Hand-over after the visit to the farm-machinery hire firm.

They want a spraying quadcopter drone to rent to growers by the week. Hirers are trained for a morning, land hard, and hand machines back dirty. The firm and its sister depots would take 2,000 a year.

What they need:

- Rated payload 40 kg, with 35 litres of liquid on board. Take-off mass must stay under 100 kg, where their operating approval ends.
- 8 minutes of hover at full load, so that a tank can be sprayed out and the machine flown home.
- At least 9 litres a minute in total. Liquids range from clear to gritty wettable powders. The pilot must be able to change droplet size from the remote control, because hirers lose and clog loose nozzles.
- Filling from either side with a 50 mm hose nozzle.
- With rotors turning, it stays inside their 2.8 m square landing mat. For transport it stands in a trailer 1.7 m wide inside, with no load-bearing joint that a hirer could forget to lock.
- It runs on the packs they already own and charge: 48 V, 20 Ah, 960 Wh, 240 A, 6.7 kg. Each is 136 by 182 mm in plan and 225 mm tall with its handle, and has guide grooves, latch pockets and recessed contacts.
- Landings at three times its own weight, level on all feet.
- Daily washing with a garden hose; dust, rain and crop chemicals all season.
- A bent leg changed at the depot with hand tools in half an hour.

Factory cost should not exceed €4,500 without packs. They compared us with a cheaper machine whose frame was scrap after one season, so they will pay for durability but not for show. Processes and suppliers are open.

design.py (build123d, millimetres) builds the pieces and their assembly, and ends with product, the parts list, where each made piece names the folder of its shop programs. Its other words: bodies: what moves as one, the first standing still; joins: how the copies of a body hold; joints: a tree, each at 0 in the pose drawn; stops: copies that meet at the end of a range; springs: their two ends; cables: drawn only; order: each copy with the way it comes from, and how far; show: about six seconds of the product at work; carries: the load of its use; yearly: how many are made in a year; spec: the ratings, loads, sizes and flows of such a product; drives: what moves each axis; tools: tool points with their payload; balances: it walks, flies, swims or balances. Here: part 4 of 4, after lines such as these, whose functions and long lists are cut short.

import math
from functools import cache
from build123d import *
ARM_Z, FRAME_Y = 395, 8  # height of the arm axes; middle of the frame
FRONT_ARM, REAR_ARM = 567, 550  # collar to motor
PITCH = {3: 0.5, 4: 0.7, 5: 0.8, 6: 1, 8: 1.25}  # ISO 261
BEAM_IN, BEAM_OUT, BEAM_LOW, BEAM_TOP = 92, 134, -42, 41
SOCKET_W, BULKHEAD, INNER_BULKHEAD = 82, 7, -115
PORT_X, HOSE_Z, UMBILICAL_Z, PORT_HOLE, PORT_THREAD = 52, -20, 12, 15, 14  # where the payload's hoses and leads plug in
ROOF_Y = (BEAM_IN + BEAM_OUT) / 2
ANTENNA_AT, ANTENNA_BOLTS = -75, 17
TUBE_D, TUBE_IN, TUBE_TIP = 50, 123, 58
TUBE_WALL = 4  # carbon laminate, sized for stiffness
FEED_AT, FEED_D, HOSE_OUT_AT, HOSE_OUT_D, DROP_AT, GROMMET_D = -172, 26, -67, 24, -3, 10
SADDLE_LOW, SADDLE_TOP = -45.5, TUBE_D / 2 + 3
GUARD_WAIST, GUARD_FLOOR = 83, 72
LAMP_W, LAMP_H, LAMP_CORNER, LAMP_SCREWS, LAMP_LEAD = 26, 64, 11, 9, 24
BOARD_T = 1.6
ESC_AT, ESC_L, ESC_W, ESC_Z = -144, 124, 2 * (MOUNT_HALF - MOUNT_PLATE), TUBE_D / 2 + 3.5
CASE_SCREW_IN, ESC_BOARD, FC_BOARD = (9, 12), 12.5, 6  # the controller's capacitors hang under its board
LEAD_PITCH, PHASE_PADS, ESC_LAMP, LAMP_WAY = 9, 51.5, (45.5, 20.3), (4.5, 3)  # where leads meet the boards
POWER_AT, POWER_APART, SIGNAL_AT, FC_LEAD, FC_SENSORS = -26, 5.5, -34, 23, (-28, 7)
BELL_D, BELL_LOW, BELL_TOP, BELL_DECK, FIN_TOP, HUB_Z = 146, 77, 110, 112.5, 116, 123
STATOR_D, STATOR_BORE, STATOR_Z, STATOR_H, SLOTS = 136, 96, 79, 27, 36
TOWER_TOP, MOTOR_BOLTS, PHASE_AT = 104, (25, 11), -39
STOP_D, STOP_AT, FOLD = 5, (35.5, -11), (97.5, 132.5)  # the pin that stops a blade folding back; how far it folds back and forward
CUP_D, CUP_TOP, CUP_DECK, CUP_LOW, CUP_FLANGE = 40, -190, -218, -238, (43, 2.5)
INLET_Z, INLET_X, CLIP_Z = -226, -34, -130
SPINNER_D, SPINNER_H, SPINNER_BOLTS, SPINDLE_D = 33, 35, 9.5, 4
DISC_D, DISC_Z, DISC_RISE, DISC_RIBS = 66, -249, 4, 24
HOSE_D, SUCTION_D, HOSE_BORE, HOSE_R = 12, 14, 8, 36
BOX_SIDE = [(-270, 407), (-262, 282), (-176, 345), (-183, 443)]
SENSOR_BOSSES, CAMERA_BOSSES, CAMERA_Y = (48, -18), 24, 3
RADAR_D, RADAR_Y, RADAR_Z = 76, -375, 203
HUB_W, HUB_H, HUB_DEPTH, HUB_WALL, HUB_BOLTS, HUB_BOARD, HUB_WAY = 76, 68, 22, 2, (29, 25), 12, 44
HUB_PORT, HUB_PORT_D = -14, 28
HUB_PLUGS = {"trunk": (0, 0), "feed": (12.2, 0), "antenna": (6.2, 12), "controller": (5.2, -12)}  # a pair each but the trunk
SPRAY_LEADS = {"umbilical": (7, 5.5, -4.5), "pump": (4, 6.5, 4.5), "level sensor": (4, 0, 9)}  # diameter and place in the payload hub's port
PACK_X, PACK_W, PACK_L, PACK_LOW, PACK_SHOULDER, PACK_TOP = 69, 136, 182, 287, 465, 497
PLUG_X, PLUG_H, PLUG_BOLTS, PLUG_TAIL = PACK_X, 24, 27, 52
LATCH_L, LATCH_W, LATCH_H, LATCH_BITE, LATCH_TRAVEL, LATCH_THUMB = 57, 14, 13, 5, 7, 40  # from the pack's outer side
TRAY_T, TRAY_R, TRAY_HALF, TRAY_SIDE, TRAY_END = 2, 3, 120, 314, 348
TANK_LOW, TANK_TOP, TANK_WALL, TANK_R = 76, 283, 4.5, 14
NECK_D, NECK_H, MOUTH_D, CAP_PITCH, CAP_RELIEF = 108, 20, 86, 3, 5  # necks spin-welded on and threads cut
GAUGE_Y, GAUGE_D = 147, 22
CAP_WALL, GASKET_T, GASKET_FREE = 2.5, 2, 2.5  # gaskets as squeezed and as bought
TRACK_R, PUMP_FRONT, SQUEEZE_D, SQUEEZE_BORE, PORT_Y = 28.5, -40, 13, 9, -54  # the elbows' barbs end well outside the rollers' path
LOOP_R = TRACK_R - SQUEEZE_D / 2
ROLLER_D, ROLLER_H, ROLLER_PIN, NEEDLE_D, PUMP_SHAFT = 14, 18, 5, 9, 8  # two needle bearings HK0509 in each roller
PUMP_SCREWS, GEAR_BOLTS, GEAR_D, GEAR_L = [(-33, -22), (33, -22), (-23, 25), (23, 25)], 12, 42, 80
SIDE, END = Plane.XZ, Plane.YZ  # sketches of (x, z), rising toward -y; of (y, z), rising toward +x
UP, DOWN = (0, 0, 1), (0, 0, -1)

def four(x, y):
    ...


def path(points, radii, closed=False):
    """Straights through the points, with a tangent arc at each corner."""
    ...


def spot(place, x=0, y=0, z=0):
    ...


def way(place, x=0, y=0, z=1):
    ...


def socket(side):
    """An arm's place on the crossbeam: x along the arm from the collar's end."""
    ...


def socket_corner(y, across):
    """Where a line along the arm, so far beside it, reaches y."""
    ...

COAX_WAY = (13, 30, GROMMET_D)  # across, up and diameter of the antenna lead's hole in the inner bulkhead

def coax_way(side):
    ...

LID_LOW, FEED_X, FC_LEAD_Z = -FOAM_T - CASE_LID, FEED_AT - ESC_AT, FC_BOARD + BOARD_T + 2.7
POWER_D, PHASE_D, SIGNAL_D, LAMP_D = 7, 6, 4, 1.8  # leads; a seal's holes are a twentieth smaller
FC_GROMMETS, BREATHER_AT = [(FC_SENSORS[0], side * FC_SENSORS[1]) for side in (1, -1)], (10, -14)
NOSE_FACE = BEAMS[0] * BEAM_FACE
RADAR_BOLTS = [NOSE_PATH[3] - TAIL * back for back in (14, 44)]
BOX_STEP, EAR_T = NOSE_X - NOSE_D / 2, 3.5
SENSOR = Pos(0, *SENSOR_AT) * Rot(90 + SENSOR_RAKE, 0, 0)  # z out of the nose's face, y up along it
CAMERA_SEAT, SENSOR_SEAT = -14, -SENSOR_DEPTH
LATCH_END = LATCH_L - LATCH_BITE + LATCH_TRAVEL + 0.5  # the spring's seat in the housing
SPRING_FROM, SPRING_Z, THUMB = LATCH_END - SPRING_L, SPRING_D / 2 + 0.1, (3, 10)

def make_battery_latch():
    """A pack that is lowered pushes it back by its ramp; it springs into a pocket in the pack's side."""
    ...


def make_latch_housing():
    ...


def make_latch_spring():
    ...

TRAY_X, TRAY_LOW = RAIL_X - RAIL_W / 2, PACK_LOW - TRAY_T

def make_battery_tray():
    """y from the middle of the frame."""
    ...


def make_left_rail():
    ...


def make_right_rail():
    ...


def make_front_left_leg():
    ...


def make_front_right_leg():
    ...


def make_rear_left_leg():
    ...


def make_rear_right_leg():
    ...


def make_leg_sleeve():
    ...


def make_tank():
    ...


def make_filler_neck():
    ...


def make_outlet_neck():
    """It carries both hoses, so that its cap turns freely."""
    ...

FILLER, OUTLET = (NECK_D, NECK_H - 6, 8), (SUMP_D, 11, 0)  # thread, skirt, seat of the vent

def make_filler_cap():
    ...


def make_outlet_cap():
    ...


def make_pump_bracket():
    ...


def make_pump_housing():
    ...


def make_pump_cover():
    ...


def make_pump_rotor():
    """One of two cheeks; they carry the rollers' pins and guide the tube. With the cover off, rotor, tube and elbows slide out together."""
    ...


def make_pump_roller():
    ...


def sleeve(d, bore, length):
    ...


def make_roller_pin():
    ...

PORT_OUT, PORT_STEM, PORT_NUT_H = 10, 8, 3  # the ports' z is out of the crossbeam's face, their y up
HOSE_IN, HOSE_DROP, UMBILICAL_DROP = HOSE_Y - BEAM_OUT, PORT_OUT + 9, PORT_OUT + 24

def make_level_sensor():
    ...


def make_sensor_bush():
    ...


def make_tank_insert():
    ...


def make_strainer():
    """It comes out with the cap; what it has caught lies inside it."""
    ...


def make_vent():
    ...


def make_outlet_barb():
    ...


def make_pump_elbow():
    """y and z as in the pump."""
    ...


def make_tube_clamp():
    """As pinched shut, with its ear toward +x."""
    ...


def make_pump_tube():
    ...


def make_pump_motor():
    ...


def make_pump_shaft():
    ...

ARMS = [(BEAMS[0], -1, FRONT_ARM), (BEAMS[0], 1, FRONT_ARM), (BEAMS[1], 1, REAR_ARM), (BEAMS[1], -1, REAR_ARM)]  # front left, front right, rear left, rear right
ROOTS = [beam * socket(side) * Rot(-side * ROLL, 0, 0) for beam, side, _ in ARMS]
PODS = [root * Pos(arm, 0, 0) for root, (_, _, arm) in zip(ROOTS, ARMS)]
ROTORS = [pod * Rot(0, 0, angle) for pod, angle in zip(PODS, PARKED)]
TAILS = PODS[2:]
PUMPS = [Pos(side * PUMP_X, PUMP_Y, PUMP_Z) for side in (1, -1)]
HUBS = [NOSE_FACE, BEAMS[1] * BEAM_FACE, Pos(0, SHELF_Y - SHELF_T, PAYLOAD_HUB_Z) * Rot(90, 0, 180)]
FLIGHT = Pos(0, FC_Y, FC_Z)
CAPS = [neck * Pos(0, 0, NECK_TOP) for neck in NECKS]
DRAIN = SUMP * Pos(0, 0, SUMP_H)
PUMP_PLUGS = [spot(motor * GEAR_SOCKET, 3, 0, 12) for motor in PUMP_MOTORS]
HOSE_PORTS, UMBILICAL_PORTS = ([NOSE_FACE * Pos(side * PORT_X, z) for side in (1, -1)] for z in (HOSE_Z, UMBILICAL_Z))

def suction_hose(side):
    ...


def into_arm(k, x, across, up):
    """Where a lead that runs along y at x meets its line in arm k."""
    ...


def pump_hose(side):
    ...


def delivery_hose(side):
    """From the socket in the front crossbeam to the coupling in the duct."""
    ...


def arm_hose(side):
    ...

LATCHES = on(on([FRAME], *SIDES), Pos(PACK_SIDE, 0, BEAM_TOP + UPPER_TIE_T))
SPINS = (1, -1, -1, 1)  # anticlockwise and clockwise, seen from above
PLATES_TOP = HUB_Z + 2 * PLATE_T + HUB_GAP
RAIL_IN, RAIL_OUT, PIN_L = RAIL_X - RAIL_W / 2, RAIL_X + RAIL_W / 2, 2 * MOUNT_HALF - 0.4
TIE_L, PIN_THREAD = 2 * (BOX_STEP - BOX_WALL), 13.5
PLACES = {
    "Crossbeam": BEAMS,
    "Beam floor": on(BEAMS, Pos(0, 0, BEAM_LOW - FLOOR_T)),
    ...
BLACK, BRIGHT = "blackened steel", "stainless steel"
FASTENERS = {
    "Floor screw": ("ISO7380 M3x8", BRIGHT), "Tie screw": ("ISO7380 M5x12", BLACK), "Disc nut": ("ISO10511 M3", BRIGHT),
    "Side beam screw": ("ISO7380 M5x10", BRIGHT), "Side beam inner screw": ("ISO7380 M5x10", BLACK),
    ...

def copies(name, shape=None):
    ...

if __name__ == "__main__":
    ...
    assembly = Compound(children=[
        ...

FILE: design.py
        *copies("Battery latch", make_battery_latch()),  # Battery latch
        *copies("Latch housing", make_latch_housing()),  # Latch housing
        *copies("Latch spring", make_latch_spring()),  # Latch spring
        *copies("Latch screw"),  # Latch screw
        *copies("Latch nut"),  # Latch nut
        *copies("Battery tray", make_battery_tray()),  # Battery tray
        *copies("Tray bolt"),  # Tray bolt
        *copies("Tray nut"),  # Tray nut
        *copies("Left rail", make_left_rail()),  # Left rail
        *copies("Right rail", make_right_rail()),  # Right rail
        *copies("Rail screw"),  # Rail screw
        *copies("Front left leg", make_front_left_leg()),  # Front left leg
        *copies("Front right leg", make_front_right_leg()),  # Front right leg
        *copies("Rear left leg", make_rear_left_leg()),  # Rear left leg
        *copies("Rear right leg", make_rear_right_leg()),  # Rear right leg
        *copies("Leg sleeve", make_leg_sleeve()),  # Leg sleeve
        *copies("Leg bolt"),  # Leg bolt
        *copies("Leg nut"),  # Leg nut
        *copies("Tank", make_tank()),  # Tank
        *copies("Tank insert", make_tank_insert()),  # Tank insert
        *copies("Tank screw"),  # Tank screw
        *copies("Filler neck", make_filler_neck()),  # Filler neck
        *copies("Outlet neck", make_outlet_neck()),  # Outlet neck
        *copies("Filler cap", make_filler_cap()),  # Filler cap
        *copies("Cap gasket", sleeve(NECK_D - CAP_PITCH, MOUTH_D, GASKET_FREE)),  # Cap gasket
        *copies("Vent", make_vent()),  # Vent
        *copies("Level sensor", make_level_sensor()),  # Level sensor
        *copies("Sensor bush", make_sensor_bush()),  # Sensor bush
        *copies("Strainer", make_strainer()),  # Strainer
        *copies("Outlet cap", make_outlet_cap()),  # Outlet cap
        *copies("Outlet barb", make_outlet_barb()),  # Outlet barb
        *copies("Pump bracket", make_pump_bracket()),  # Pump bracket
        *copies("Shelf bolt"),  # Shelf bolt
        *copies("Shelf nut"),  # Shelf nut
        *copies("Pump housing", make_pump_housing()),  # Pump housing
        *copies("Pump cover", make_pump_cover()),  # Pump cover
        *copies("Pump shaft", make_pump_shaft()),  # Pump shaft
        *copies("Pump tube", make_pump_tube()),  # Pump tube
        *copies("Pump motor", make_pump_motor()),  # Pump motor
        *copies("Pump motor screw"),  # Pump motor screw
        *copies("Pump cover screw"),  # Pump cover screw
        *copies("Pump rotor", make_pump_rotor()),  # Pump rotor
        *copies("Pump roller", make_pump_roller()),  # Pump roller
        *copies("Roller pin", make_roller_pin()),  # Roller pin
        *copies("Needle bearing", sleeve(NEEDLE_D + 0.04, ROLLER_PIN + 0.06, ROLLER_H / 2)),  # Needle bearing
        *copies("Tube clamp", make_tube_clamp()),  # Tube clamp
        *copies("Pump elbow", make_pump_elbow()),  # Pump elbow
        *copies("Left suction hose", suction_hose(1)),  # Left suction hose
        *copies("Right suction hose", suction_hose(-1)),  # Right suction hose
        *copies("Left pump hose", pump_hose(1)),  # Left pump hose
        *copies("Right pump hose", pump_hose(-1)),  # Right pump hose
        *copies("Left delivery hose", delivery_hose(1)),  # Left delivery hose
        *copies("Right delivery hose", delivery_hose(-1)),  # Right delivery hose
        *copies("Left arm hose", arm_hose(1)),  # Left arm hose
        *copies("Right arm hose", arm_hose(-1)),  # Right arm hose
    ])


# ---------------------------------------------------------------- Product

RED, COAL, GRAPHITE, PAINT = "#e0242b plastic", "#232425 plastic", "#343536 plastic", "#262728 paint"
FOAM, RUBBER = ("foam", "#2b2b2b rubber"), ("rubber EPDM", "black rubber")  # closed-cell EPDM sponge; solid
A380, NYLON, BLEND, ALLOY = "aluminium A380", "PA6-GF30", "PC-ABS", "aluminium 6061-T6"
MADE = {
    "Beam floor": ("aluminium 5052-H32", PAINT), "Lower tie": (ALLOY, PAINT), "Upper tie": (ALLOY, PAINT),
    "Crossbeam": (A380, PAINT), "Side beam": (A380, PAINT), "Cable duct": ("PVC", COAL), "Hub case": (BLEND, COAL), "Hub board": ("FR4", "green"), "Root collar": (A380, PAINT),
    "Spray board": ("FR4", "green"), "Hub gasket": FOAM, "Controller gasket": FOAM, "Flight gasket": FOAM, "Phase seal": RUBBER, "Feed boot": RUBBER,
    "Arm liner": (ALLOY, "aluminium"), "Right mount": (A380, PAINT), "Left mount": (A380, PAINT),
    "Right cover": (NYLON, COAL), "Left cover": (NYLON, COAL), "Tip guard": (BLEND, RED), "Lamp lens": ("PC", "#dcdcdc plastic"), "Lamp board": ("FR4", "white"),
    "Controller housing": (A380, PAINT), "Controller lid": (A380, PAINT), "Controller board": ("FR4", "green"),
    "Motor foot": (ALLOY, "black paint"), "Motor base": (A380, PAINT),
    "Bearing spacer": (ALLOY, "aluminium"), "Inner spacer": (ALLOY, "aluminium"), "Bell": (A380, PAINT), "Rotor ring": ("mild steel S235", PAINT),
    "Motor shaft": ("alloy steel 42CrMo4", BLACK), "Cowl": ("aluminium 5052-H32", PAINT),
    "Hub plate": ("aluminium 7075-T6", PAINT), "Stalk half": (NYLON, COAL),
    "Atomizer cup": (NYLON, COAL), "Spray disc": ("acetal (POM)", COAL),
    "Nose tube": (ALLOY, "#c4161c paint"), "Nose bracket": (A380, PAINT), "Nose clamp": (NYLON, COAL), "Left box": (BLEND, "#161718 plastic"),
    "Right box": (BLEND, "#161718 plastic"), "Hood": (BLEND, RED),
    "Flight case": (A380, "aluminium"), "Flight lid": (NYLON + " V0", COAL), "Flight board": ("FR4", "green"), "Flight cushion": ("silicone", "#5a7fa8 rubber"),
    "Sensor housing": (BLEND, GRAPHITE), "Battery guide": (NYLON, COAL), "Battery latch": (NYLON, COAL), "Latch housing": (NYLON, COAL),
    "Latch spring": ("stainless steel 304", BRIGHT),
    "Battery tray": ("aluminium 5052-H32", "#58595a paint"), "Left rail": ("aluminium 6063-T6", PAINT), "Right rail": ("aluminium 6063-T6", PAINT),
    "Front left leg": (ALLOY, PAINT), "Front right leg": (ALLOY, PAINT), "Rear left leg": (ALLOY, PAINT),
    "Rear right leg": (ALLOY, PAINT), "Leg sleeve": ("aluminium 6063-T6", PAINT), "Tank": ("HDPE", "#e6e6e6 plastic"),
    "Filler neck": ("HDPE", "#e6e6e6 plastic"), "Outlet neck": ("HDPE", "#e6e6e6 plastic"),
    "Filler cap": ("PP", COAL), "Outlet cap": ("PP", "#a8a8a8 plastic"),
    "Pump bracket": ("aluminium 5052-H32", PAINT), "Pump housing": (NYLON, COAL), "Pump cover": (NYLON, COAL),
    "Pump rotor": (NYLON, COAL), "Pump roller": (ALLOY, "aluminium"),
}


def thread(d, start, end, male=False, pitch=None):
    return {"male": male, "d": d, "pitch": pitch or PITCH[d], "from": list(start), "to": list(end)}


def both_ends(d, length, depth):
    return [thread(d, (0, 0, 0), (0, 0, depth)), thread(d, (0, 0, length), (0, 0, length - depth))]


def unit(name, material, finish, grams=None, **more):
    return {"bought": name, "material": material, "finish": finish, **({"grams": grams} if grams else {}), **more}


DISC_MOTOR, PUMP_MOTOR = "sealed brushless motor 33 x 35 with driver, 48 V 280 W, 16000 rpm", "brushless planetary gear motor 42 x 80, 10:1, 48 V 100 W, Hall feedback and driver"
PORT_MALE = thread(PORT_THREAD, (0, 0, -1), (0, 0, PORT_OUT), True, 1)
ARM_TUBE = f"roll-wrapped carbon fibre tube {TUBE_D} x {TUBE_D - 2 * TUBE_WALL}, 110 GPa lengthwise, sold cut, ground and drilled"
GAUGE = "float level sensor with sealing bush, CAN, 48 V"
HOSE, SUCTION = (unit(f"braided spray hose {d} x {HOSE_BORE}", "silicone", "#cfcfcf plastic", flexible=True) for d in (HOSE_D, SUCTION_D))
BOUGHT = {
    "RTK antenna": unit("RTK helix antenna with receiver, 12 V 1 W", "PC", COAL, 70), "Radio antenna": unit("radio and 4G antenna with modem, 12 V 2 W", "PC", COAL, 50),
    "Hub spacer": unit("nylon spacer 7 x 4.3 x 12", "PA6", "white plastic"),
    "Front arm tube": unit(f"{ARM_TUBE}, {TUBE_IN + FRONT_ARM + TUBE_TIP} long", "carbon fibre", "#2e2f30 paint", 670),
    "Rear arm tube": unit(f"{ARM_TUBE}, {TUBE_IN + REAR_ARM + TUBE_TIP} long", "carbon fibre", "#2e2f30 paint", 650),
    "Cross pin": unit("round spacer 8, M4 both ends", "stainless steel 303", BRIGHT, threads=both_ends(4, PIN_L, 12)),
    "Foot washer": {"bought": "ISO7089 M8", "finish": BRIGHT}, "Blade washer": {"bought": "ISO7089 M8", "finish": BLACK},
    **{f"{hand} blade": unit(f"carbon laminate folding blade 47 x 18 inch, {hand}, balanced in pairs", "carbon fibre", GRAPHITE, 225) for hand in ("CCW", "CW")},
    "Stop pin": unit("spring pin ISO 8752 5 x 28", "stainless steel 420", BLACK),
    "Shaft shim": unit("shim washer 17 x 22, chosen from 0.2 to 0.8 to take up the play", "spring steel", BRIGHT),
    "Thrust washer": unit("thrust washer 20 x 12.2 x 0.5", "PTFE", "white plastic"), "Friction washer": unit("rubber washer 20 x 12.2 x 2.5", "rubber EPDM", "black rubber"),
    "Blade pin": unit("hardened threaded pin 12 x 28, M8 both ends", "stainless steel 420", BRIGHT, threads=both_ends(8, PLATES_TOP - HUB_Z, PIN_THREAD)),
    "Gap pad": unit("self-adhesive thermal gap pad 34 x 38 x 2.5, very soft, 6 W/mK", "silicone", "#8fa3b8 plastic"),
    "Stator": unit("frameless outrunner motor 136 x 27, resin-coated windings, 78 rpm/V, 48 V 4 kW", "copper", "copper", 1050),
    "Magnet ring": unit("frameless outrunner motor 136 x 27, resin-coated windings, 78 rpm/V, 48 V 4 kW", "steel", "nickel", 160),
    "Bearing outer ring": {"bought": "BEARING 6003"}, "Bearing inner ring": {"bought": "BEARING 6003"}, "Shaft clip": {"bought": "DIN6799 12"},  # bearings sealed on both sides, 2RS
    "Grommet": unit("push-in grommet 10 x 5 x 4", "rubber EPDM", "black rubber"), "Long grommet": unit("push-in grommet 10 x 5 x 9", "rubber EPDM", "black rubber"),
    "Blanking plug": unit("blanking plug 15", *RUBBER), "Hub plug": unit("blanking plug 28", *RUBBER), "Window plug": unit("rectangular blanking plug 40 x 22", *RUBBER),
    "Way grommet": unit("open grommet 40 x 36", *RUBBER), "Hub grommet": unit("sealing grommet 28 for one lead", *RUBBER),
    "Spray grommet": unit("sealing grommet 28 for five leads", *RUBBER), "Breather": unit("self-adhesive vent 10, membrane on a PET backing", "PET", "white plastic"),
    "Hose socket": unit("valved quick coupling, bulkhead elbow socket M14 x 1, barb 8", "PP", COAL, threads=[PORT_MALE]),
    "Hose plug": unit("valved quick coupling, elbow plug, barb 8", "PP", COAL), "Hose coupling": unit("in-line quick coupling, barbs 8", "PP", COAL),
    "Umbilical socket": unit("sealed panel socket M14 x 1, 60 V, 4 x 20 A and 4 signal contacts", "PA6-GF30 V0", COAL, 14, threads=[PORT_MALE]),
    "Umbilical plug": unit("sealed angled plug, 60 V, 4 x 20 A and 4 signal contacts", "PA6-GF30 V0", COAL, 14),
    "Port nut": unit("panel nut M14 x 1", "stainless steel 316", BRIGHT, threads=[thread(PORT_THREAD, (0, 0, 0), (0, 0, PORT_NUT_H), pitch=1)]),
    "Tube plug": unit("ribbed end plug for tube 18 x 1.5", "TPE", COAL),
    "Plate spacer": unit("aluminium spacer 8 x 5.3", ALLOY, "aluminium"),
    "Disc motor": unit(DISC_MOTOR, ALLOY, "black paint", 110, threads=[thread(3, (0, y, CUP_DECK), (0, y, CUP_DECK + 6)) for y in (SPINNER_BOLTS, -SPINNER_BOLTS)]),
    "Disc spindle": unit(DISC_MOTOR, "stainless steel 316", BRIGHT, threads=[thread(3, (0, 0, DISC_Z + 1), (0, 0, DISC_Z - 4.5), True)]),
    "Inlet elbow": unit("barbed weld-in elbow 8 to 7", "PA6", COAL), "Hose clip": unit("double snap clip 24 / 12", "PA6", COAL, flexible=True),
    "Box tie": unit("round spacer 9 x 153, M5 both ends", ALLOY, "aluminium", threads=both_ends(5, TIE_L, 15)),
    "Radar": unit("obstacle and terrain radar, 12 V 12 W", "PC", GRAPHITE, 480,
                  threads=[thread(4, (side * BOX_STEP, at.Y, at.Z), (side * (BOX_STEP - 10), at.Y, at.Z)) for side in (1, -1) for at in RADAR_BOLTS]),
    "Camera": unit("sealed pilot camera with its own video transmitter, 12 V 4 W", "glass", "#55585c plastic", 50),
    "Battery": unit("smart lithium battery 13S 48 V 20 Ah 960 Wh, 240 A, with protection, thermistor, fuse, precharge and switch", "PC-ABS", GRAPHITE, 6700),
    "Battery socket": unit("shrouded battery socket 60 V 250 A with floating contacts, data contacts and taps fused at 3 A and 20 A", "PA6-GF30 V0", COAL, 130),
    "Tank insert": unit("closed spin-weld insert M5", "HDPE", "#e6e6e6 plastic", threads=[thread(5, (0, 0, 0), (0, 0, -14))]),
    "Cap gasket": unit("flat gasket 105 x 86 x 2.5", "rubber EPDM", "black rubber"), "Vent": unit("umbrella vent valve 8", "rubber EPDM", "black rubber"),
    "Level sensor": unit(GAUGE, "PP", COAL, 60), "Sensor bush": unit(GAUGE, "rubber EPDM", "black rubber"),
    "Strainer": unit("suction strainer, 50 mesh, with EPDM rim", "rubber EPDM", "#3a6ea5 plastic"),
    "Outlet barb": unit("spin-weld hose barb 8 to 9", "HDPE", "#e6e6e6 plastic"),
    "Pump motor": unit(PUMP_MOTOR, ALLOY, "black paint", 400, threads=[thread(4, (*at, 0), (*at, 10)) for at in four(GEAR_BOLTS, GEAR_BOLTS)]),
    "Pump shaft": unit(PUMP_MOTOR, "stainless steel 420", BRIGHT),
    "Pump tube": unit("peristaltic pump tube 13 x 9", "TPE", "#e8dfc0 plastic", tube=SQUEEZE_D, flexible=True),
    "Roller pin": unit("hardened dowel pin ISO 8734 5 x 28", "stainless steel 420", BRIGHT), "Pump elbow": unit("barbed bulkhead elbow 9 to 8", "PP", COAL),
    "Needle bearing": unit("drawn cup needle bearing HK0509", "bearing steel 100Cr6", BRIGHT, 2), "Tube clamp": unit("stepless ear clamp 13.3 x 5", "stainless steel 304", BRIGHT),
    **{f"{hand} {kind} hose": SUCTION if kind == "suction" else HOSE for hand in ("Left", "Right") for kind in ("suction", "pump", "delivery", "arm")},
}
PIECES = {name: {"folder": name.lower().replace(" ", "_"), "material": material, "finish": finish} for name, (material, finish) in MADE.items()}
PIECES |= BOUGHT | {name: {"bought": size, "finish": finish} for name, (size, finish) in FASTENERS.items()}
for kind, (d, skirt, _) in (("Filler", FILLER), ("Outlet", OUTLET)):
    PIECES[f"{kind} neck"]["threads"] = [thread(d, (0, 0, 0), (0, 0, -skirt), True, CAP_PITCH)]
    PIECES[f"{kind} cap"]["threads"] = [thread(d, (0, 0, -skirt), (0, 0, -CAP_RELIEF), pitch=CAP_PITCH)]


def share(name, k=0, of=1):
    """The names of a piece's copies; with k, those of the k-th of so many like units."""
    count = len(PLACES[name]) // of
    return [f"{name}-{k * count + i + 1}" for i in range(count)]


def shares(names, k, of):
    return [copy for name in names for copy in share(name, k, of)]


def place_of(copy):
    name, _, number = copy.rpartition("-")
    return PLACES[name][int(number) - 1]


def numbers(vector):
    return [round(v, 4) for v in Vector(vector)]


def blades(k):
    return share("CCW blade", k // 3, 2) if k in (0, 3) else share("CW blade", k - 1, 2)


def hinge(name, parent, place, **more):
    return {"name": name, "type": "hinge", "on": parent, "moves": name, "at": numbers(place.position), "axis": numbers(way(place)), **more}


CORNERS, HANDS = ["front left", "front right", "rear left", "rear right"], ["left", "right"]
SPINNING = ["Bell", "Rotor ring", "Magnet ring", "Motor shaft", "Shaft shim", "Shaft clip", "Bearing inner ring", "Inner spacer", "Cowl", "Cowl screw", "Hub plate", "Stop pin",
            "Plate spacer", "Plate screw", "Blade pin", "Thrust washer", "Friction washer", "Blade washer", "Blade screw"]
bodies, joints, drives, joins, stops, springs = {"frame": []}, [], [], [], [], []
for k, corner in enumerate(CORNERS):
    rotor, n = f"{corner} rotor", k + 1
    tube = share("Front arm tube")[k] if k < 2 else share("Rear arm tube")[k - 2]
    bodies[rotor] = shares(SPINNING, k, 4)
    joints.append(hinge(rotor, "frame", ROTORS[k] * Pos(0, 0, STATOR_Z)))
    drives.append({"joint": rotor, "by": [f"Stator-{n}", f"Magnet ring-{n}"], "rated": 13, "peak": 26, "speed": 18000})
    for blade, washer, pin, letter in zip(blades(k), share("Thrust washer", k, 4)[::2], share("Stop pin", k, 4), "AB"):
        name, back = f"{corner} blade {letter}", -SPINS[k] * FOLD[0]
        bodies[name] = [blade]
        joints.append(hinge(name, rotor, place_of(blade), range=sorted([back, SPINS[k] * FOLD[1]]), holds_by=[washer, blade]))
        stops.append({"joint": name, "at": back, "between": [blade, pin]})
        joins += [[pin, hub_plate, "press"] for hub_plate in share("Hub plate", k, 4)]
    joins += [[f"Root collar-{n}", tube, "glue"], [f"Arm liner-{n}", tube, "glue"], [f"Lamp lens-{n}", f"Tip guard-{n}", "weld"],
              [f"Gap pad-{n}", f"Controller housing-{n}", "glue"], [f"Phase seal-{n}", f"Controller housing-{n}", "glue"], [f"Feed boot-{n}", f"Controller lid-{n}", "press"],
              [f"Stator-{n}", f"Motor base-{n}", "press"], [f"Magnet ring-{n}", f"Rotor ring-{n}", "glue"],
              [f"Rotor ring-{n}", f"Bell-{n}", "glue"], [f"Motor shaft-{n}", f"Bell-{n}", "press"]]
    joins += [[race, f"Motor base-{n}", "press"] for race in share("Bearing outer ring", k, 4)]
    joins += [[race, f"Motor shaft-{n}", "press"] for race in share("Bearing inner ring", k, 4)]
for k, hand in enumerate(HANDS):
    n, (pump, disc, cap, pack, latch) = k + 1, (f"{hand} {name}" for name in ("pump", "disc", "cap", "battery", "latch"))
    bodies |= {pump: shares(["Pump shaft", "Pump rotor", "Roller pin"], k, 2), disc: [f"Disc spindle-{n}", f"Spray disc-{n}", f"Disc nut-{n}"],
               cap: [f"Filler cap-{n}", f"Cap gasket-{n}", f"Vent-{n}"], pack: [f"Battery-{n}"], latch: [f"Battery latch-{n}"]}
    joints += [hinge(pump, "frame", PUMPS[k]), hinge(disc, "frame", TAILS[k] * Pos(0, 0, CUP_DECK)),
               hinge(cap, "frame", CAPS[k], type="screw", pitch=CAP_PITCH, range=[0, 1680], comes_out=True),
               hinge(pack, "frame", place_of(f"Battery-{n}") * Pos(0, 0, ARM_Z), type="slide", range=[0, 240], comes_out=True,
                     after={latch: LATCH_TRAVEL}, holds_by=[f"Battery latch-{n}", f"Battery-{n}"]),
               hinge(latch, "frame", LATCHES[k] * Pos(LATCH_THUMB, 0, SPRING_Z) * END.location, type="slide", range=[0, LATCH_TRAVEL])]
    stops += [{"joint": latch, "at": at, "between": [f"Battery latch-{n}", f"Latch housing-{n}"]} for at in (0, LATCH_TRAVEL)]
    springs.append({"copy": f"Latch spring-{n}", "from": [latch, numbers(spot(LATCHES[k], SPRING_FROM, 0, SPRING_Z))],
                    "to": ["frame", numbers(spot(LATCHES[k], LATCH_END, 0, SPRING_Z))]})
    drives += [{"joint": pump, "by": [f"Pump motor-{n}", f"Pump shaft-{n}"], "rated": 1.1, "peak": 2.2, "speed": 4680},
               {"joint": disc, "by": [f"Disc motor-{n}", f"Disc spindle-{n}"], "rated": 0.16, "peak": 0.24, "speed": 96000}]  # 5 litres a minute take 0.15 N m
    for i, (roller, letter) in enumerate(zip(share("Pump roller", k, 2), "ABC")):
        needles = share("Needle bearing", 3 * k + i, 6)
        bodies[f"{hand} roller {letter}"] = [roller, *needles]
        joints.append(hinge(f"{hand} roller {letter}", pump, place_of(roller)))
        joins += [[needle, roller, "press"] for needle in needles]
    elbows = share("Pump elbow", k, 2)
    # Hoses are pushed over barbs; their ear clamps are not drawn
    hose_ends = {"suction": (f"Outlet barb-{n}", elbows[k]), "pump": (elbows[1 - k], f"Hose plug-{n}"),
                 "delivery": (f"Hose socket-{n}", f"Hose coupling-{n}"), "arm": (f"Hose coupling-{n}", f"Inlet elbow-{n}")}
    joins += [[f"{hand.title()} {kind} hose-1", end, "press"] for kind, ends in hose_ends.items() for end in ends]
    joins += [[f"Inlet elbow-{n}", f"Atomizer cup-{n}", "weld"], [f"Hose clip-{n}", f"Stalk half-{2 * n}", "clamp"],
              [f"Vent-{n}", f"Filler cap-{n}", "press"], [f"Cap gasket-{n}", f"Filler cap-{n}", "press"], [f"Outlet barb-{n}", "Outlet neck-1", "weld"],
              [f"Hose plug-{n}", f"Hose socket-{n}", "press"], [f"Umbilical plug-{n}", f"Umbilical socket-{n}", "press"], [f"Window plug-{n}", "Crossbeam-1", "press"]]
    joins += [[f"Pump tube-{n}", elbow, "press"] for elbow in elbows] + [[clamp, f"Pump tube-{n}", "crimp"] for clamp in share("Tube clamp", k, 2)]
    joins += [[cheek, pin, "press"] for cheek in share("Pump rotor", k, 2) for pin in share("Roller pin", k, 2)]
bodies["outlet cap"] = ["Outlet cap-1", "Strainer-1"]
joints.append(hinge("outlet cap", "frame", DRAIN, type="screw", pitch=CAP_PITCH, range=[0, 1320], comes_out=True))
joins += [[insert, "Tank-1", "weld"] for insert in share("Tank insert")] + [["Sensor bush-1", "Tank-1", "press"], ["Strainer-1", "Outlet cap-1", "press"]]
joins += [[plug, f"Nose tube-{k // 2 + 1}", "press"] for k, plug in enumerate(share("Tube plug"))]
walls = {"Grommet": [*share("Rear arm tube"), "Flight lid-1", "Flight lid-1", "Flight case-1"], "Long grommet": sorted(share("Crossbeam") * 2),
         "Way grommet": sorted(share("Crossbeam") * 2), "Blanking plug": ["Crossbeam-2"] * 4,
         "Hub grommet": ["Hub case-1"], "Hub plug": ["Hub case-2"], "Spray grommet": ["Hub case-3"]}
joins += [[bush, wall, "press"] for name in walls for bush, wall in zip(share(name), walls[name])] + [["Breather-1", "Flight lid-1", "glue"]]
joins += [[spout, "Tank-1", "weld"] for spout in (*share("Filler neck"), "Outlet neck-1")]

def put(names, towards=UP, travel=60):
    return [{"put": [names] if isinstance(names, str) else list(names), "from": numbers(towards), "travel": travel}]


def drive(names, travel=50):
    """Screws, nuts and washers go on along their own axes, those that point one way together."""
    ways = {}
    for copy in names:
        ways.setdefault(tuple(round(v, 3) + 0 for v in way(place_of(copy))), []).append(copy)
    return [step for group in ways.values() for step in put(group, way(place_of(group[0])), travel)]


def group(name, first, steps, towards, travel):
    return [{"group": name, "steps": [{"put": [first]}, *steps]}, *put("@" + name, towards, travel)]


def one_by_one(names, towards, travel=60):
    return [step for name in names for step in put(name, towards, travel)]


def threaded(*names):
    return [{"put": [name], "in_place": "threaded"} for name in names]


def from_below(names, back):
    """What is fitted inside a crossbeam comes up through its open underside, and then goes back along its own axis."""
    return [{"put": [name], "path": [numbers(way(place_of(name)) * back), [0, 0, -110]]} for name in names]


def motor_steps(k):
    n, up = k + 1, way(PODS[k])
    races = list(zip(share("Bearing outer ring", k, 4), share("Bearing inner ring", k, 4)))
    bell = put(f"Motor shaft-{n}", up, 90) + one_by_one([f"Rotor ring-{n}", f"Magnet ring-{n}"], -up) + put(f"Cowl-{n}", up) + drive(share("Cowl screw", k, 4))
    return (put(races[1], -up) + put([f"Bearing spacer-{n}", f"Inner spacer-{n}"], -up) + put(races[0], -up) + put(f"Stator-{n}", up) + group(f"bell {n}", f"Bell-{n}", bell, up, 80)
            + put(f"Shaft shim-{n}", -up) + put(f"Shaft clip-{n}", way(ROTORS[k], -1, 0, 0), 80) + put(f"Motor foot-{n}", -up) + drive(share("Motor screw", k, 4)))


def atomizer_steps(k):
    n, pod = k + 1, TAILS[k]
    up, side = way(pod), way(pod, 0, 1, 0)
    cup = put([f"Disc motor-{n}", f"Disc spindle-{n}"], up) + drive(share("Disc motor screw", k, 2))
    cup += put(f"Inlet elbow-{n}", way(pod, -1, 0, 0)) + one_by_one([f"Spray disc-{n}", f"Disc nut-{n}"], -up)
    return (group(f"cup {n}", f"Atomizer cup-{n}", cup, side, 50) + put(f"Stalk half-{2 * n}", side) + drive(share("Stalk screw", k, 2)) + drive(share("Stalk nut", k, 2))
            + put(f"Hose clip-{n}", way(pod, -1, 0, 0)))


def arm_steps(k):
    n, pod = k + 1, PODS[k]
    out, side, up = way(pod, 1, 0, 0), way(pod, 0, 1, 0), way(pod)
    lamp = put(f"Lamp board-{n}", out) + drive(share("Lamp screw", k, 4)) + put(f"Lamp lens-{n}", out)
    controller = put(f"Phase seal-{n}", out) + one_by_one([f"Gap pad-{n}", f"Controller board-{n}", f"Controller gasket-{n}", f"Controller lid-{n}", f"Feed boot-{n}"], -up)
    controller += drive(share("Lid screw", k, 4))
    steps = one_by_one([f"Arm liner-{n}", f"Root collar-{n}"], -out, 160) + drive(share("Lock screw", k, 4)) + group(f"guard {n}", f"Tip guard-{n}", lamp, out, 60)
    steps += put(share("Cross pin", k, 4), side, 90) + put(f"Right mount-{n}", -side, 70) + group(f"controller {n}", f"Controller housing-{n}", controller, up, 60)
    steps += group(f"motor {n}", f"Motor base-{n}", motor_steps(k), side, 150)
    if k > 1:
        steps += put(f"Grommet-{k - 1}", -up) + group(f"atomizer {k - 1}", f"Stalk half-{2 * k - 3}", atomizer_steps(k - 2), side, 80)
        steps += threaded(f"{HANDS[k - 2].title()} arm hose-1")
    steps += put(f"Left mount-{n}", side, 70) + drive(share("Foot washer", k, 4)) + drive(shares(["Foot screw", "Controller screw"], k, 4))
    return steps + put(f"Right cover-{n}", -side) + put(f"Left cover-{n}", side) + drive(share("Cover screw", k, 4))


def propeller_steps(k):
    up, washers = way(PODS[k]), share("Thrust washer", k, 4)
    return (put(shares(["Blade pin", "Plate spacer", "Stop pin"], k, 4), up) + put(share("Friction washer", k, 4), up)
            + put(washers[::2], up) + put(blades(k), up) + put(washers[1::2], up)
            + put(share("Hub plate", k, 4)[1], up) + drive(share("Blade washer", k, 4)) + drive(share("Blade screw", k, 4)))


def hub_steps(k):
    out, circuit, seal = way(HUBS[k]), [*share("Hub board"), "Spray board-1"][k], ("Hub grommet-1", "Hub plug-1", "Spray grommet-1")[k]
    return put([f"Hub gasket-{k + 1}", *share("Hub spacer", k, 3)], out, 30) + one_by_one([circuit, f"Hub case-{k + 1}", seal], out, 30)


def pump_steps(k):
    n, cheeks = k + 1, share("Pump rotor", k, 2)
    cassette = put(share("Roller pin", k, 2), DOWN)
    for i in range(3 * k, 3 * k + 3):
        upper, lower = share("Needle bearing", i, 6)
        cassette += group(f"roller {i + 1}", f"Pump roller-{i + 1}", put(upper, UP, 20) + put(lower, DOWN, 20), DOWN, 40)
    cassette += put(cheeks[1], DOWN) + threaded(f"Pump tube-{n}") + put(share("Tube clamp", k, 2), (0, -1, 0), 20) + put(share("Pump elbow", k, 2), (0, -1, 0), 30)
    return (put([f"Pump motor-{n}", f"Pump shaft-{n}"], UP, 50) + put(f"Pump housing-{n}", DOWN) + drive(share("Pump motor screw", k, 2))
            + group(f"pump cassette {n}", cheeks[0], cassette, DOWN, 50) + put(f"Pump cover-{n}", DOWN) + drive(share("Pump cover screw", k, 2)))


def gear_steps(k):
    hand = HANDS[k]
    return put(f"{hand.title()} rail-1", UP, 120) + put(f"Front {hand} leg-1", (0, -1, 0), 330) + one_by_one([f"Leg sleeve-{k + 1}", f"Rear {hand} leg-1"], (0, 1, 0), 330)


def leg_nut_steps(k):
    nuts = share("Leg nut", k, 2)
    return [{"put": pair, "path": [numbers(way(place_of(pair[0])) * 8), [0, 0, up]]} for pair, up in ((nuts[:2], 90), (nuts[2:], -110))]


LEFT, RIGHT = (1, 0, 0), (-1, 0, 0)
tray = put("Pump bracket-1", (0, -1, 0)) + drive(share("Shelf bolt")) + drive(share("Shelf nut")) + pump_steps(0) + pump_steps(1)
tray += hub_steps(2) + drive(share("Payload hub screw")) + drive(share("Payload hub nut"))
payload = drive(share("Tank insert") + share("Filler neck") + share("Outlet neck")) + put(["Level sensor-1", "Sensor bush-1"], UP, 200)
payload += drive(share("Outlet barb")) + group("strainer", "Outlet cap-1", put("Strainer-1"), DOWN, 60) + gear_steps(0) + gear_steps(1) + group("tray", "Battery tray-1", tray, UP, 260)
payload += drive(share("Tank screw"), 90) + drive(share("Leg bolt")) + leg_nut_steps(0) + leg_nut_steps(1)
payload += drive(share("Tray bolt")) + drive(share("Tray nut"), 20) + put(share("Cable duct")) + drive(share("Duct screw"), 100)
payload += threaded("Left suction hose-1", "Right suction hose-1")
flight = put("Grommet-5", (0, 1, 0)) + one_by_one(["Flight board-1", "Flight gasket-1", "Flight lid-1"], DOWN) + drive(share("Flight lid screw"))
flight += put(["Grommet-3", "Grommet-4", "Breather-1"], DOWN) + put("Flight cushion-1", LEFT) + put("Flight cushion-2", RIGHT)
box = put(share("Box tie"), RIGHT, 100) + group("flight controller", "Flight case-1", flight, RIGHT, 110)
box += put("Right box-1", RIGHT, 100) + put("Hood-1", UP, 260) + drive(share("Hood screw"))
sensors = put("Camera-1", -way(SENSOR)) + drive(share("Sensor screw")[:2]) + put("Radar-1", -way(SENSOR), 90) + drive(share("Sensor screw")[2:])
nose = group("sensors", "Sensor housing-1", sensors, way(SENSOR), 160) + drive(share("Radar screw")) + group("avionics", "Left box-1", box, UP, 300)
nose += put("Nose clamp-1", LEFT) + put("Nose clamp-2", RIGHT) + drive(share("Upper box screw") + share("Lower box screw"))

order = [{"put": ["Crossbeam-1"]}, *put("Side beam-1", LEFT, 120), *put("Crossbeam-2", (0, 1, 0)), *put("Side beam-2", RIGHT, 120)]
order += from_below(share("Long grommet"), 11) + from_below(share("Way grommet"), 7) + from_below(share("Umbilical socket") + share("Hose socket"), -14) + drive(share("Port nut"))
order += put(share("Lower tie"), DOWN) + put(share("Upper tie")) + drive(share("Tie screw"))
order += drive(share("Side beam screw") + share("Side beam inner screw")) + put(share("Battery socket") + share("Window plug"), UP, 70) + drive(share("Socket screw"))
for n in (1, 2):
    order += group(f"latch {n}", f"Latch housing-{n}", one_by_one([f"Battery latch-{n}", f"Latch spring-{n}"], DOWN, 30), UP, 40)
order += drive(share("Latch screw")) + drive(share("Latch nut"), 20) + put(share("RTK antenna") + share("Radio antenna")) + drive(share("Antenna screw"))
for k in range(4):
    out, screws = way(PODS[k], 1, 0, 0), share("Collar screw", k, 4)
    order += group(f"arm {k + 1}", share("Front arm tube")[k] if k < 2 else share("Rear arm tube")[k - 2], arm_steps(k), out, 120)
    order += [{"put": screws[:2], "path": [numbers(out * 25), numbers(way(PODS[k]) * 160)]}, *drive(screws[2:])]
# Hoses and leads are laid while the crossbeams are open below; each hub is plugged up in the hand, and then screwed on
order += [{"put": [name], "path": [[0, -14, 0], [-40 * side, 0, 0], [0, 0, -110]]} for name, side in zip(share("Hose coupling"), (1, -1))]
order += threaded("Left delivery hose-1", "Right delivery hose-1") + hub_steps(0) + hub_steps(1) + drive(share("Hub screw"))
order += put(share("Beam floor"), DOWN) + drive(share("Floor screw")) + drive(share("Blanking plug"))
order += put(share("Nose tube"), way(NOSE_FACE)) + drive(share("Tube plug")) + put(share("Nose bracket"), way(NOSE_FACE)) + drive(share("Bracket screw")) + nose
order += group("payload", "Tank-1", payload, DOWN, 250) + drive(share("Rail screw"), 100) + put(share("Battery guide")) + drive(share("Guide screw"))
order += [{"put": share(name), "path": [numbers(way(NOSE_FACE) * 10), [0, 0, up], [0, 100, 0], [0, 0, 120]]} for name, up in (("Hose plug", 88), ("Umbilical plug", 45))]
order += threaded("Left pump hose-1", "Right pump hose-1")
for k in range(2):
    order += group(f"cap {k + 1}", f"Filler cap-{k + 1}", put(f"Cap gasket-{k + 1}", -way(CAPS[k])) + put(f"Vent-{k + 1}", way(CAPS[k])), way(CAPS[k]), 25)
for k in range(4):
    order += group(f"propeller {k + 1}", share("Hub plate", k, 4)[0], propeller_steps(k), way(PODS[k]), 50) + drive(share("Plate screw", k, 4))
order += [put(f"Battery-{k + 1}", UP, 240)[0] | {"aside": {f"Battery latch-{k + 1}": numbers(way(LATCHES[k], LATCH_TRAVEL, 0, 0))}} for k in range(2)]


def cable(d, colour, *points):
    """A lead through corner points, bent to a little over three diameters."""
    run = path(points, [3.05 * d] * len(points)).order_edges()
    stations = [(run[0], 0), *((edge, t) for edge in run for t in ((0.5, 1) if edge.geom_type == GeomType.CIRCLE else (1,)))]
    return {"d": d, "finish": colour + " rubber", "through": [["frame", numbers(edge @ t), numbers(edge % t)] for edge, t in stations]}


def in_beam(k, x, y, z):
    """A point of the crossbeam that carries arm k, toward that arm's side."""
    beam, side, _ = ARMS[k]
    return spot(beam, side * x, y, z)


def meets(k, y, across, up):
    """Where a lead that runs along its crossbeam at y meets its line in arm k."""
    beam, side, _ = ARMS[k]
    a, along = spot(beam.inverse() * ROOTS[k], 0, across, up), way(socket(side), 1, 0, 0)
    return spot(beam, *(a + along * ((y - a.Y) / along.Y)))


LANES, UNDER_BOARD, HUB_FACE = (100, 109, 117, 122), ESC_Z + ESC_BOARD, BEAM_OUT + HUB_BOARD - 0.7  # lanes along a crossbeam: past the socket, two for power, signal
PLUG_OUT, PLUG_IN, POWER_UP, HUB_TOP = PLUG_X + 18, PLUG_X - 18, (9, 4), HUB_BOARD + BOARD_T
DUCT_LANES = {1: (151.6, -1), 2: (158.7, 1), "feed": (152, -8), "disc motor": (158.5, -6), "trunk": (157, -13)}  # they leave a key its way to the rails' screws


def from_hub(k, plug, lane):
    x, z = HUB_PLUGS[plug]
    return [in_beam(k, x, y, z) for y in (HUB_FACE, lane)]


def arm_cables(k):
    pod, side, rear = PODS[k], ARMS[k][1], k if k > 1 else 2 + k
    at, low, leads = lambda *point: spot(pod, *point), (-19 if k > 1 else -5), []
    for colour, across in (("red", -POWER_APART), ("black", POWER_APART)):
        lane = 1 + (across * side > 0) if k > 1 else 1 + (across * side < 0)
        x, z = DUCT_LANES[lane]
        source = [in_beam(k, PLUG_OUT, LANES[lane], 12), meets(k, LANES[lane], across, POWER_UP[0])] if k > 1 else [
            in_beam(rear, PLUG_OUT, LANES[lane], z), in_beam(rear, x, LANES[lane], z), in_beam(k, x, 40, z), into_arm(k, in_beam(k, x, 0, 0).X, across, POWER_UP[1])]
        leads.append(cable(POWER_D, colour, *source, *(at(ESC_AT + POWER_AT, across, up) for up in (POWER_UP[1], UNDER_BOARD))))
    leads.append(cable(SIGNAL_D, "grey", *from_hub(k, "controller", LANES[3]), in_beam(k, 45, LANES[3], low), in_beam(k, 115, LANES[3], low), meets(k, LANES[3], side * 12, 0),
                       at(-260, side * 12, -1.5), at(-205, 0, -1), *(at(ESC_AT + SIGNAL_AT, 0, up) for up in (-1, UNDER_BOARD))))
    up = UNDER_BOARD - PHASE_D / 2
    for y in (-1, 0, 1):
        leads.append(cable(PHASE_D, "black", *(at(ESC_AT + x, y * LEAD_PITCH, up) for x in (PHASE_PADS, ESC_L / 2 + 6)), at(PHASE_AT, y * 7, up), at(PHASE_AT, y * 7, STATOR_Z)))
    for colour, y in (("red", 1), ("black", -1)):
        x, up = ESC_AT + ESC_LAMP[0], ESC_Z + LAMP_WAY[1]
        leads.append(cable(LAMP_D, colour, at(x, y * ESC_LAMP[1], UNDER_BOARD), at(x, y * ESC_LAMP[1], up), at(x, y * LAMP_WAY[0], up), at(-32, y * LAMP_WAY[0], up),
                           *(at(x, y * 1.2, z) for x, z in ((15, SADDLE_TOP + 2), (52, SADDLE_TOP + 2), (66, LAMP_LEAD), (GUARD_FLOOR + 2, LAMP_LEAD)))))
    mast = [spot(ARMS[k][0] * socket(side), ANTENNA_AT, 0, z) for z in (BEAM_TOP, COAX_WAY[1])]
    mast += [spot(ARMS[k][0] * socket(side), INNER_BULKHEAD + 8, *coax_way(side))]
    corner = spot(ARMS[k][0], *(side * socket_corner(LANES[0], COAX_WAY[0])[0], LANES[0]), COAX_WAY[1])
    leads.append(cable(3.5, "grey", *mast, corner, in_beam(k, 45, LANES[0], COAX_WAY[1]), *from_hub(k, "antenna", LANES[0])[::-1]))
    return leads


def spray_cables(k):
    """On one side: from the battery socket to the payload, and from there to pump and disc motor."""
    rear, side, port = k + 2, ARMS[k + 2][1], UMBILICAL_PORTS[k]
    back = [[in_beam(k, x, y, UMBILICAL_Z) for x in (90, PORT_X + 9)] for y in (116.5, 122)]
    x, z = DUCT_LANES["feed"]
    leads = [cable(5, "orange", in_beam(rear, PLUG_OUT, LANES[1], z), in_beam(rear, x, LANES[1], z), in_beam(k, x, LANES[1], z), in_beam(k, 115, 110, z), *back[0])]
    x, z = DUCT_LANES["disc motor"]
    arm = [(-62, side * 10, -7), (-38, 0, -7), (DROP_AT, 0, -7), (DROP_AT, 0, CUP_DECK + SPINNER_H)]
    leads.append(cable(5, "grey", *back[1][::-1], in_beam(k, 122, 114, 2), in_beam(k, x, 109, z + 1), in_beam(k, x, 60, z), into_arm(rear, side * x, side * 10, -7), *(spot(PODS[rear], *at) for at in arm)))
    (d, x, y), drop = SPRAY_LEADS["umbilical"], spot(port, 0, -55, UMBILICAL_DROP)
    gland = [spot(HUBS[2], -side * x, HUB_PORT + y, out) for out in (HUB_TOP, 50)]
    leads.append(cable(d, "black", *gland, drop, spot(port, 0, -8, UMBILICAL_DROP)))
    d, x, y = SPRAY_LEADS["pump"]
    gland = [spot(HUBS[2], -side * x, HUB_PORT + y, out) for out in (HUB_TOP, 46)]
    return leads + [cable(d, "grey", *gland, (side * x, gland[1].Y, 270), PUMP_PLUGS[k] + Vector(0, 0, 18), PUMP_PLUGS[k])]


def body_cables():
    leads = [cable(POWER_D, colour, in_beam(2, PLUG_IN, y, 26), in_beam(3, PLUG_IN, y, 26)) for colour, y in zip(("red", "black"), LANES[1:])]
    leads += [cable(5, "grey", *from_hub(k, "feed", ROOF_Y), in_beam(k, PLUG_IN, ROOF_Y, HUB_PLUGS["feed"][1])) for k in (2, 3)]
    x, z = DUCT_LANES["trunk"]
    halves = [[*from_hub(k, "trunk", LANES[0]), in_beam(k, 50, LANES[0], z), in_beam(k, 100, LANES[0], z), in_beam(k, 125, 107, z - 2), in_beam(k, x, 107, z)] for k in (2, 0)]
    leads.append(cable(5, "grey", *halves[0], *halves[1][::-1]))
    leads.append(cable(4, "grey", *from_hub(0, "feed", LANES[2]), in_beam(0, PORT_X - 9, LANES[2], UMBILICAL_Z)))
    d, x, y = SPRAY_LEADS["level sensor"]
    gland, corner = [spot(HUBS[2], x, HUB_PORT + y, out) for out in (HUB_TOP, 35)], (TRAY_X - TRAY_T - 2.6, PACK_LOW + 3)
    leads.append(cable(d, "grey", *gland, (corner[0], gland[1].Y, corner[1]), (corner[0], GAUGE_Y, corner[1]), *((0, GAUGE_Y, TANK_TOP + up) for up in (32, 12))))
    gland = [spot(HUBS[0], 0, HUB_PORT, out) for out in (HUB_TOP, 30)]
    leads.append(cable(5, "grey", *gland, *(spot(FLIGHT, 0, y, FC_LEAD_Z) for y in (48, FC_LEAD))))
    for at, gate, ends in zip(FC_GROMMETS, (-4, 4), ([spot(SENSOR, 0, CAMERA_Y, CAMERA_SEAT - back) for back in (40, 14)], [(4, RADAR_Y + 42, RADAR_Z + up) for up in (70, 32)])):
        leads.append(cable(5, "grey", *(spot(FLIGHT, *at, z) for z in (FC_BOARD, -22)), (gate, BOX_SIDE[1][0] + 20, 310), (gate, BOX_SIDE[1][0] - 25, 310), *ends))
    return leads


rotors = {f"{corner} rotor": way_round for corner, way_round in zip(CORNERS, SPINS)}
spray = {"left pump": 360, "right pump": -360, "left disc": 1080, "right disc": -1080}

product = {
    "name": "Agricultural spraying quadcopter",
    "yearly": 2000,
    "pieces": PIECES,
    "bodies": bodies,
    "joins": joins,
    "joints": joints,
    "stops": stops,
    "springs": springs,
    "drives": drives,
    "tools": [{"on": "Tank-1", "at": [0, 0, 180], "payload_kg": 40}],  # rated payload; the tank takes 35 litres
    "carries": [{"on": ["Tank-1"], "newtons": 400}],
    "balances": True,
    # Rail 48 V, 480 A: two batteries in parallel, each with its fuse and a switch that closes only on a like voltage -> sockets -> 16 mm2 leads -> four controllers.
    # A controller takes 60 A in a full hover (106 A in its phases) and 190 A for a second. Each of its shunts is two of one value in parallel. It measures and reports its current and temperature,
    # and trips at 250 A; the flight controller keeps the sum of the four under 480 A.
    # There is no stop button: the remote control disarms the drives, and the batteries' switches cut them.
    # Controller: three phase leads of 10 mm2 to its stator (sensorless, no brake), two cores to its lamp (12 V, 0.1 A), a CAN lead from its hub.
    # Rail 48 V, 3 A, for flight only: a fused tap of each socket, with its pack's data -> diodes in the rear hub -> trunk -> front hub -> flight controller (0.5 A).
    # A hub's sockets are JST JWPF, a size to each kind of lead: trunk 8 ways (two blanked), feeds 6, antennas 4, controllers 3.
    # Each hub makes 12 V for its two antennas and ends the flight bus (CAN) with 120 ohm. The flight controller makes 12 V for camera and radar, and has a serial line to each.
    # Rail 48 V, 2 x 20 A, for spraying only: a second fused tap of each socket -> umbilicals -> spray board.
    # There each load has its fuse: disc motors 12 A (6.7 A, 10 at peak; back through the umbilicals), pump motors 6.3 A (2.4 A, 4.7 at peak), level sensor 0.5 A.
    # The spray bus is a second CAN: flight controller -> front hub -> left umbilical -> spray board -> pumps, discs and level sensor.
    # Power, phase and lamp leads and those of the spray board are soldered in; in-line plugs and cable ties are not drawn
    "cables": [*(lead for k in range(4) for lead in arm_cables(k)), *spray_cables(0), *spray_cables(1), *body_cables()],
    "order": order,
    "show": [{"light": True, "seconds": 0.5},
             {"move": {name: 360 * s for name, s in rotors.items()}, "seconds": 1.5, "steady": True},
             {"move": {name: 1440 * s for name, s in rotors.items()} | spray, "seconds": 4, "steady": True}],
    "spec": {"grams": 45000, "volts": 48, "watts": 11800, "run_hours": 0.14,  # mass with both batteries, tank empty: an estimate; power and time of a full hover
             "flows": [{"of": "water", "bar": 2, "bore": 5, "in": numbers(spot(PUMPS[k], -side * LOOP_R, PORT_Y)), "out": numbers(spot(TAILS[k], -10, 0, INLET_Z))}
                       for k, side in enumerate((1, -1))],
             "loads": [{"on": f"Motor base-{n}", "newtons": 440, "way": list(UP)} for n in (1, 2, 3, 4)]},  # peak thrust
}
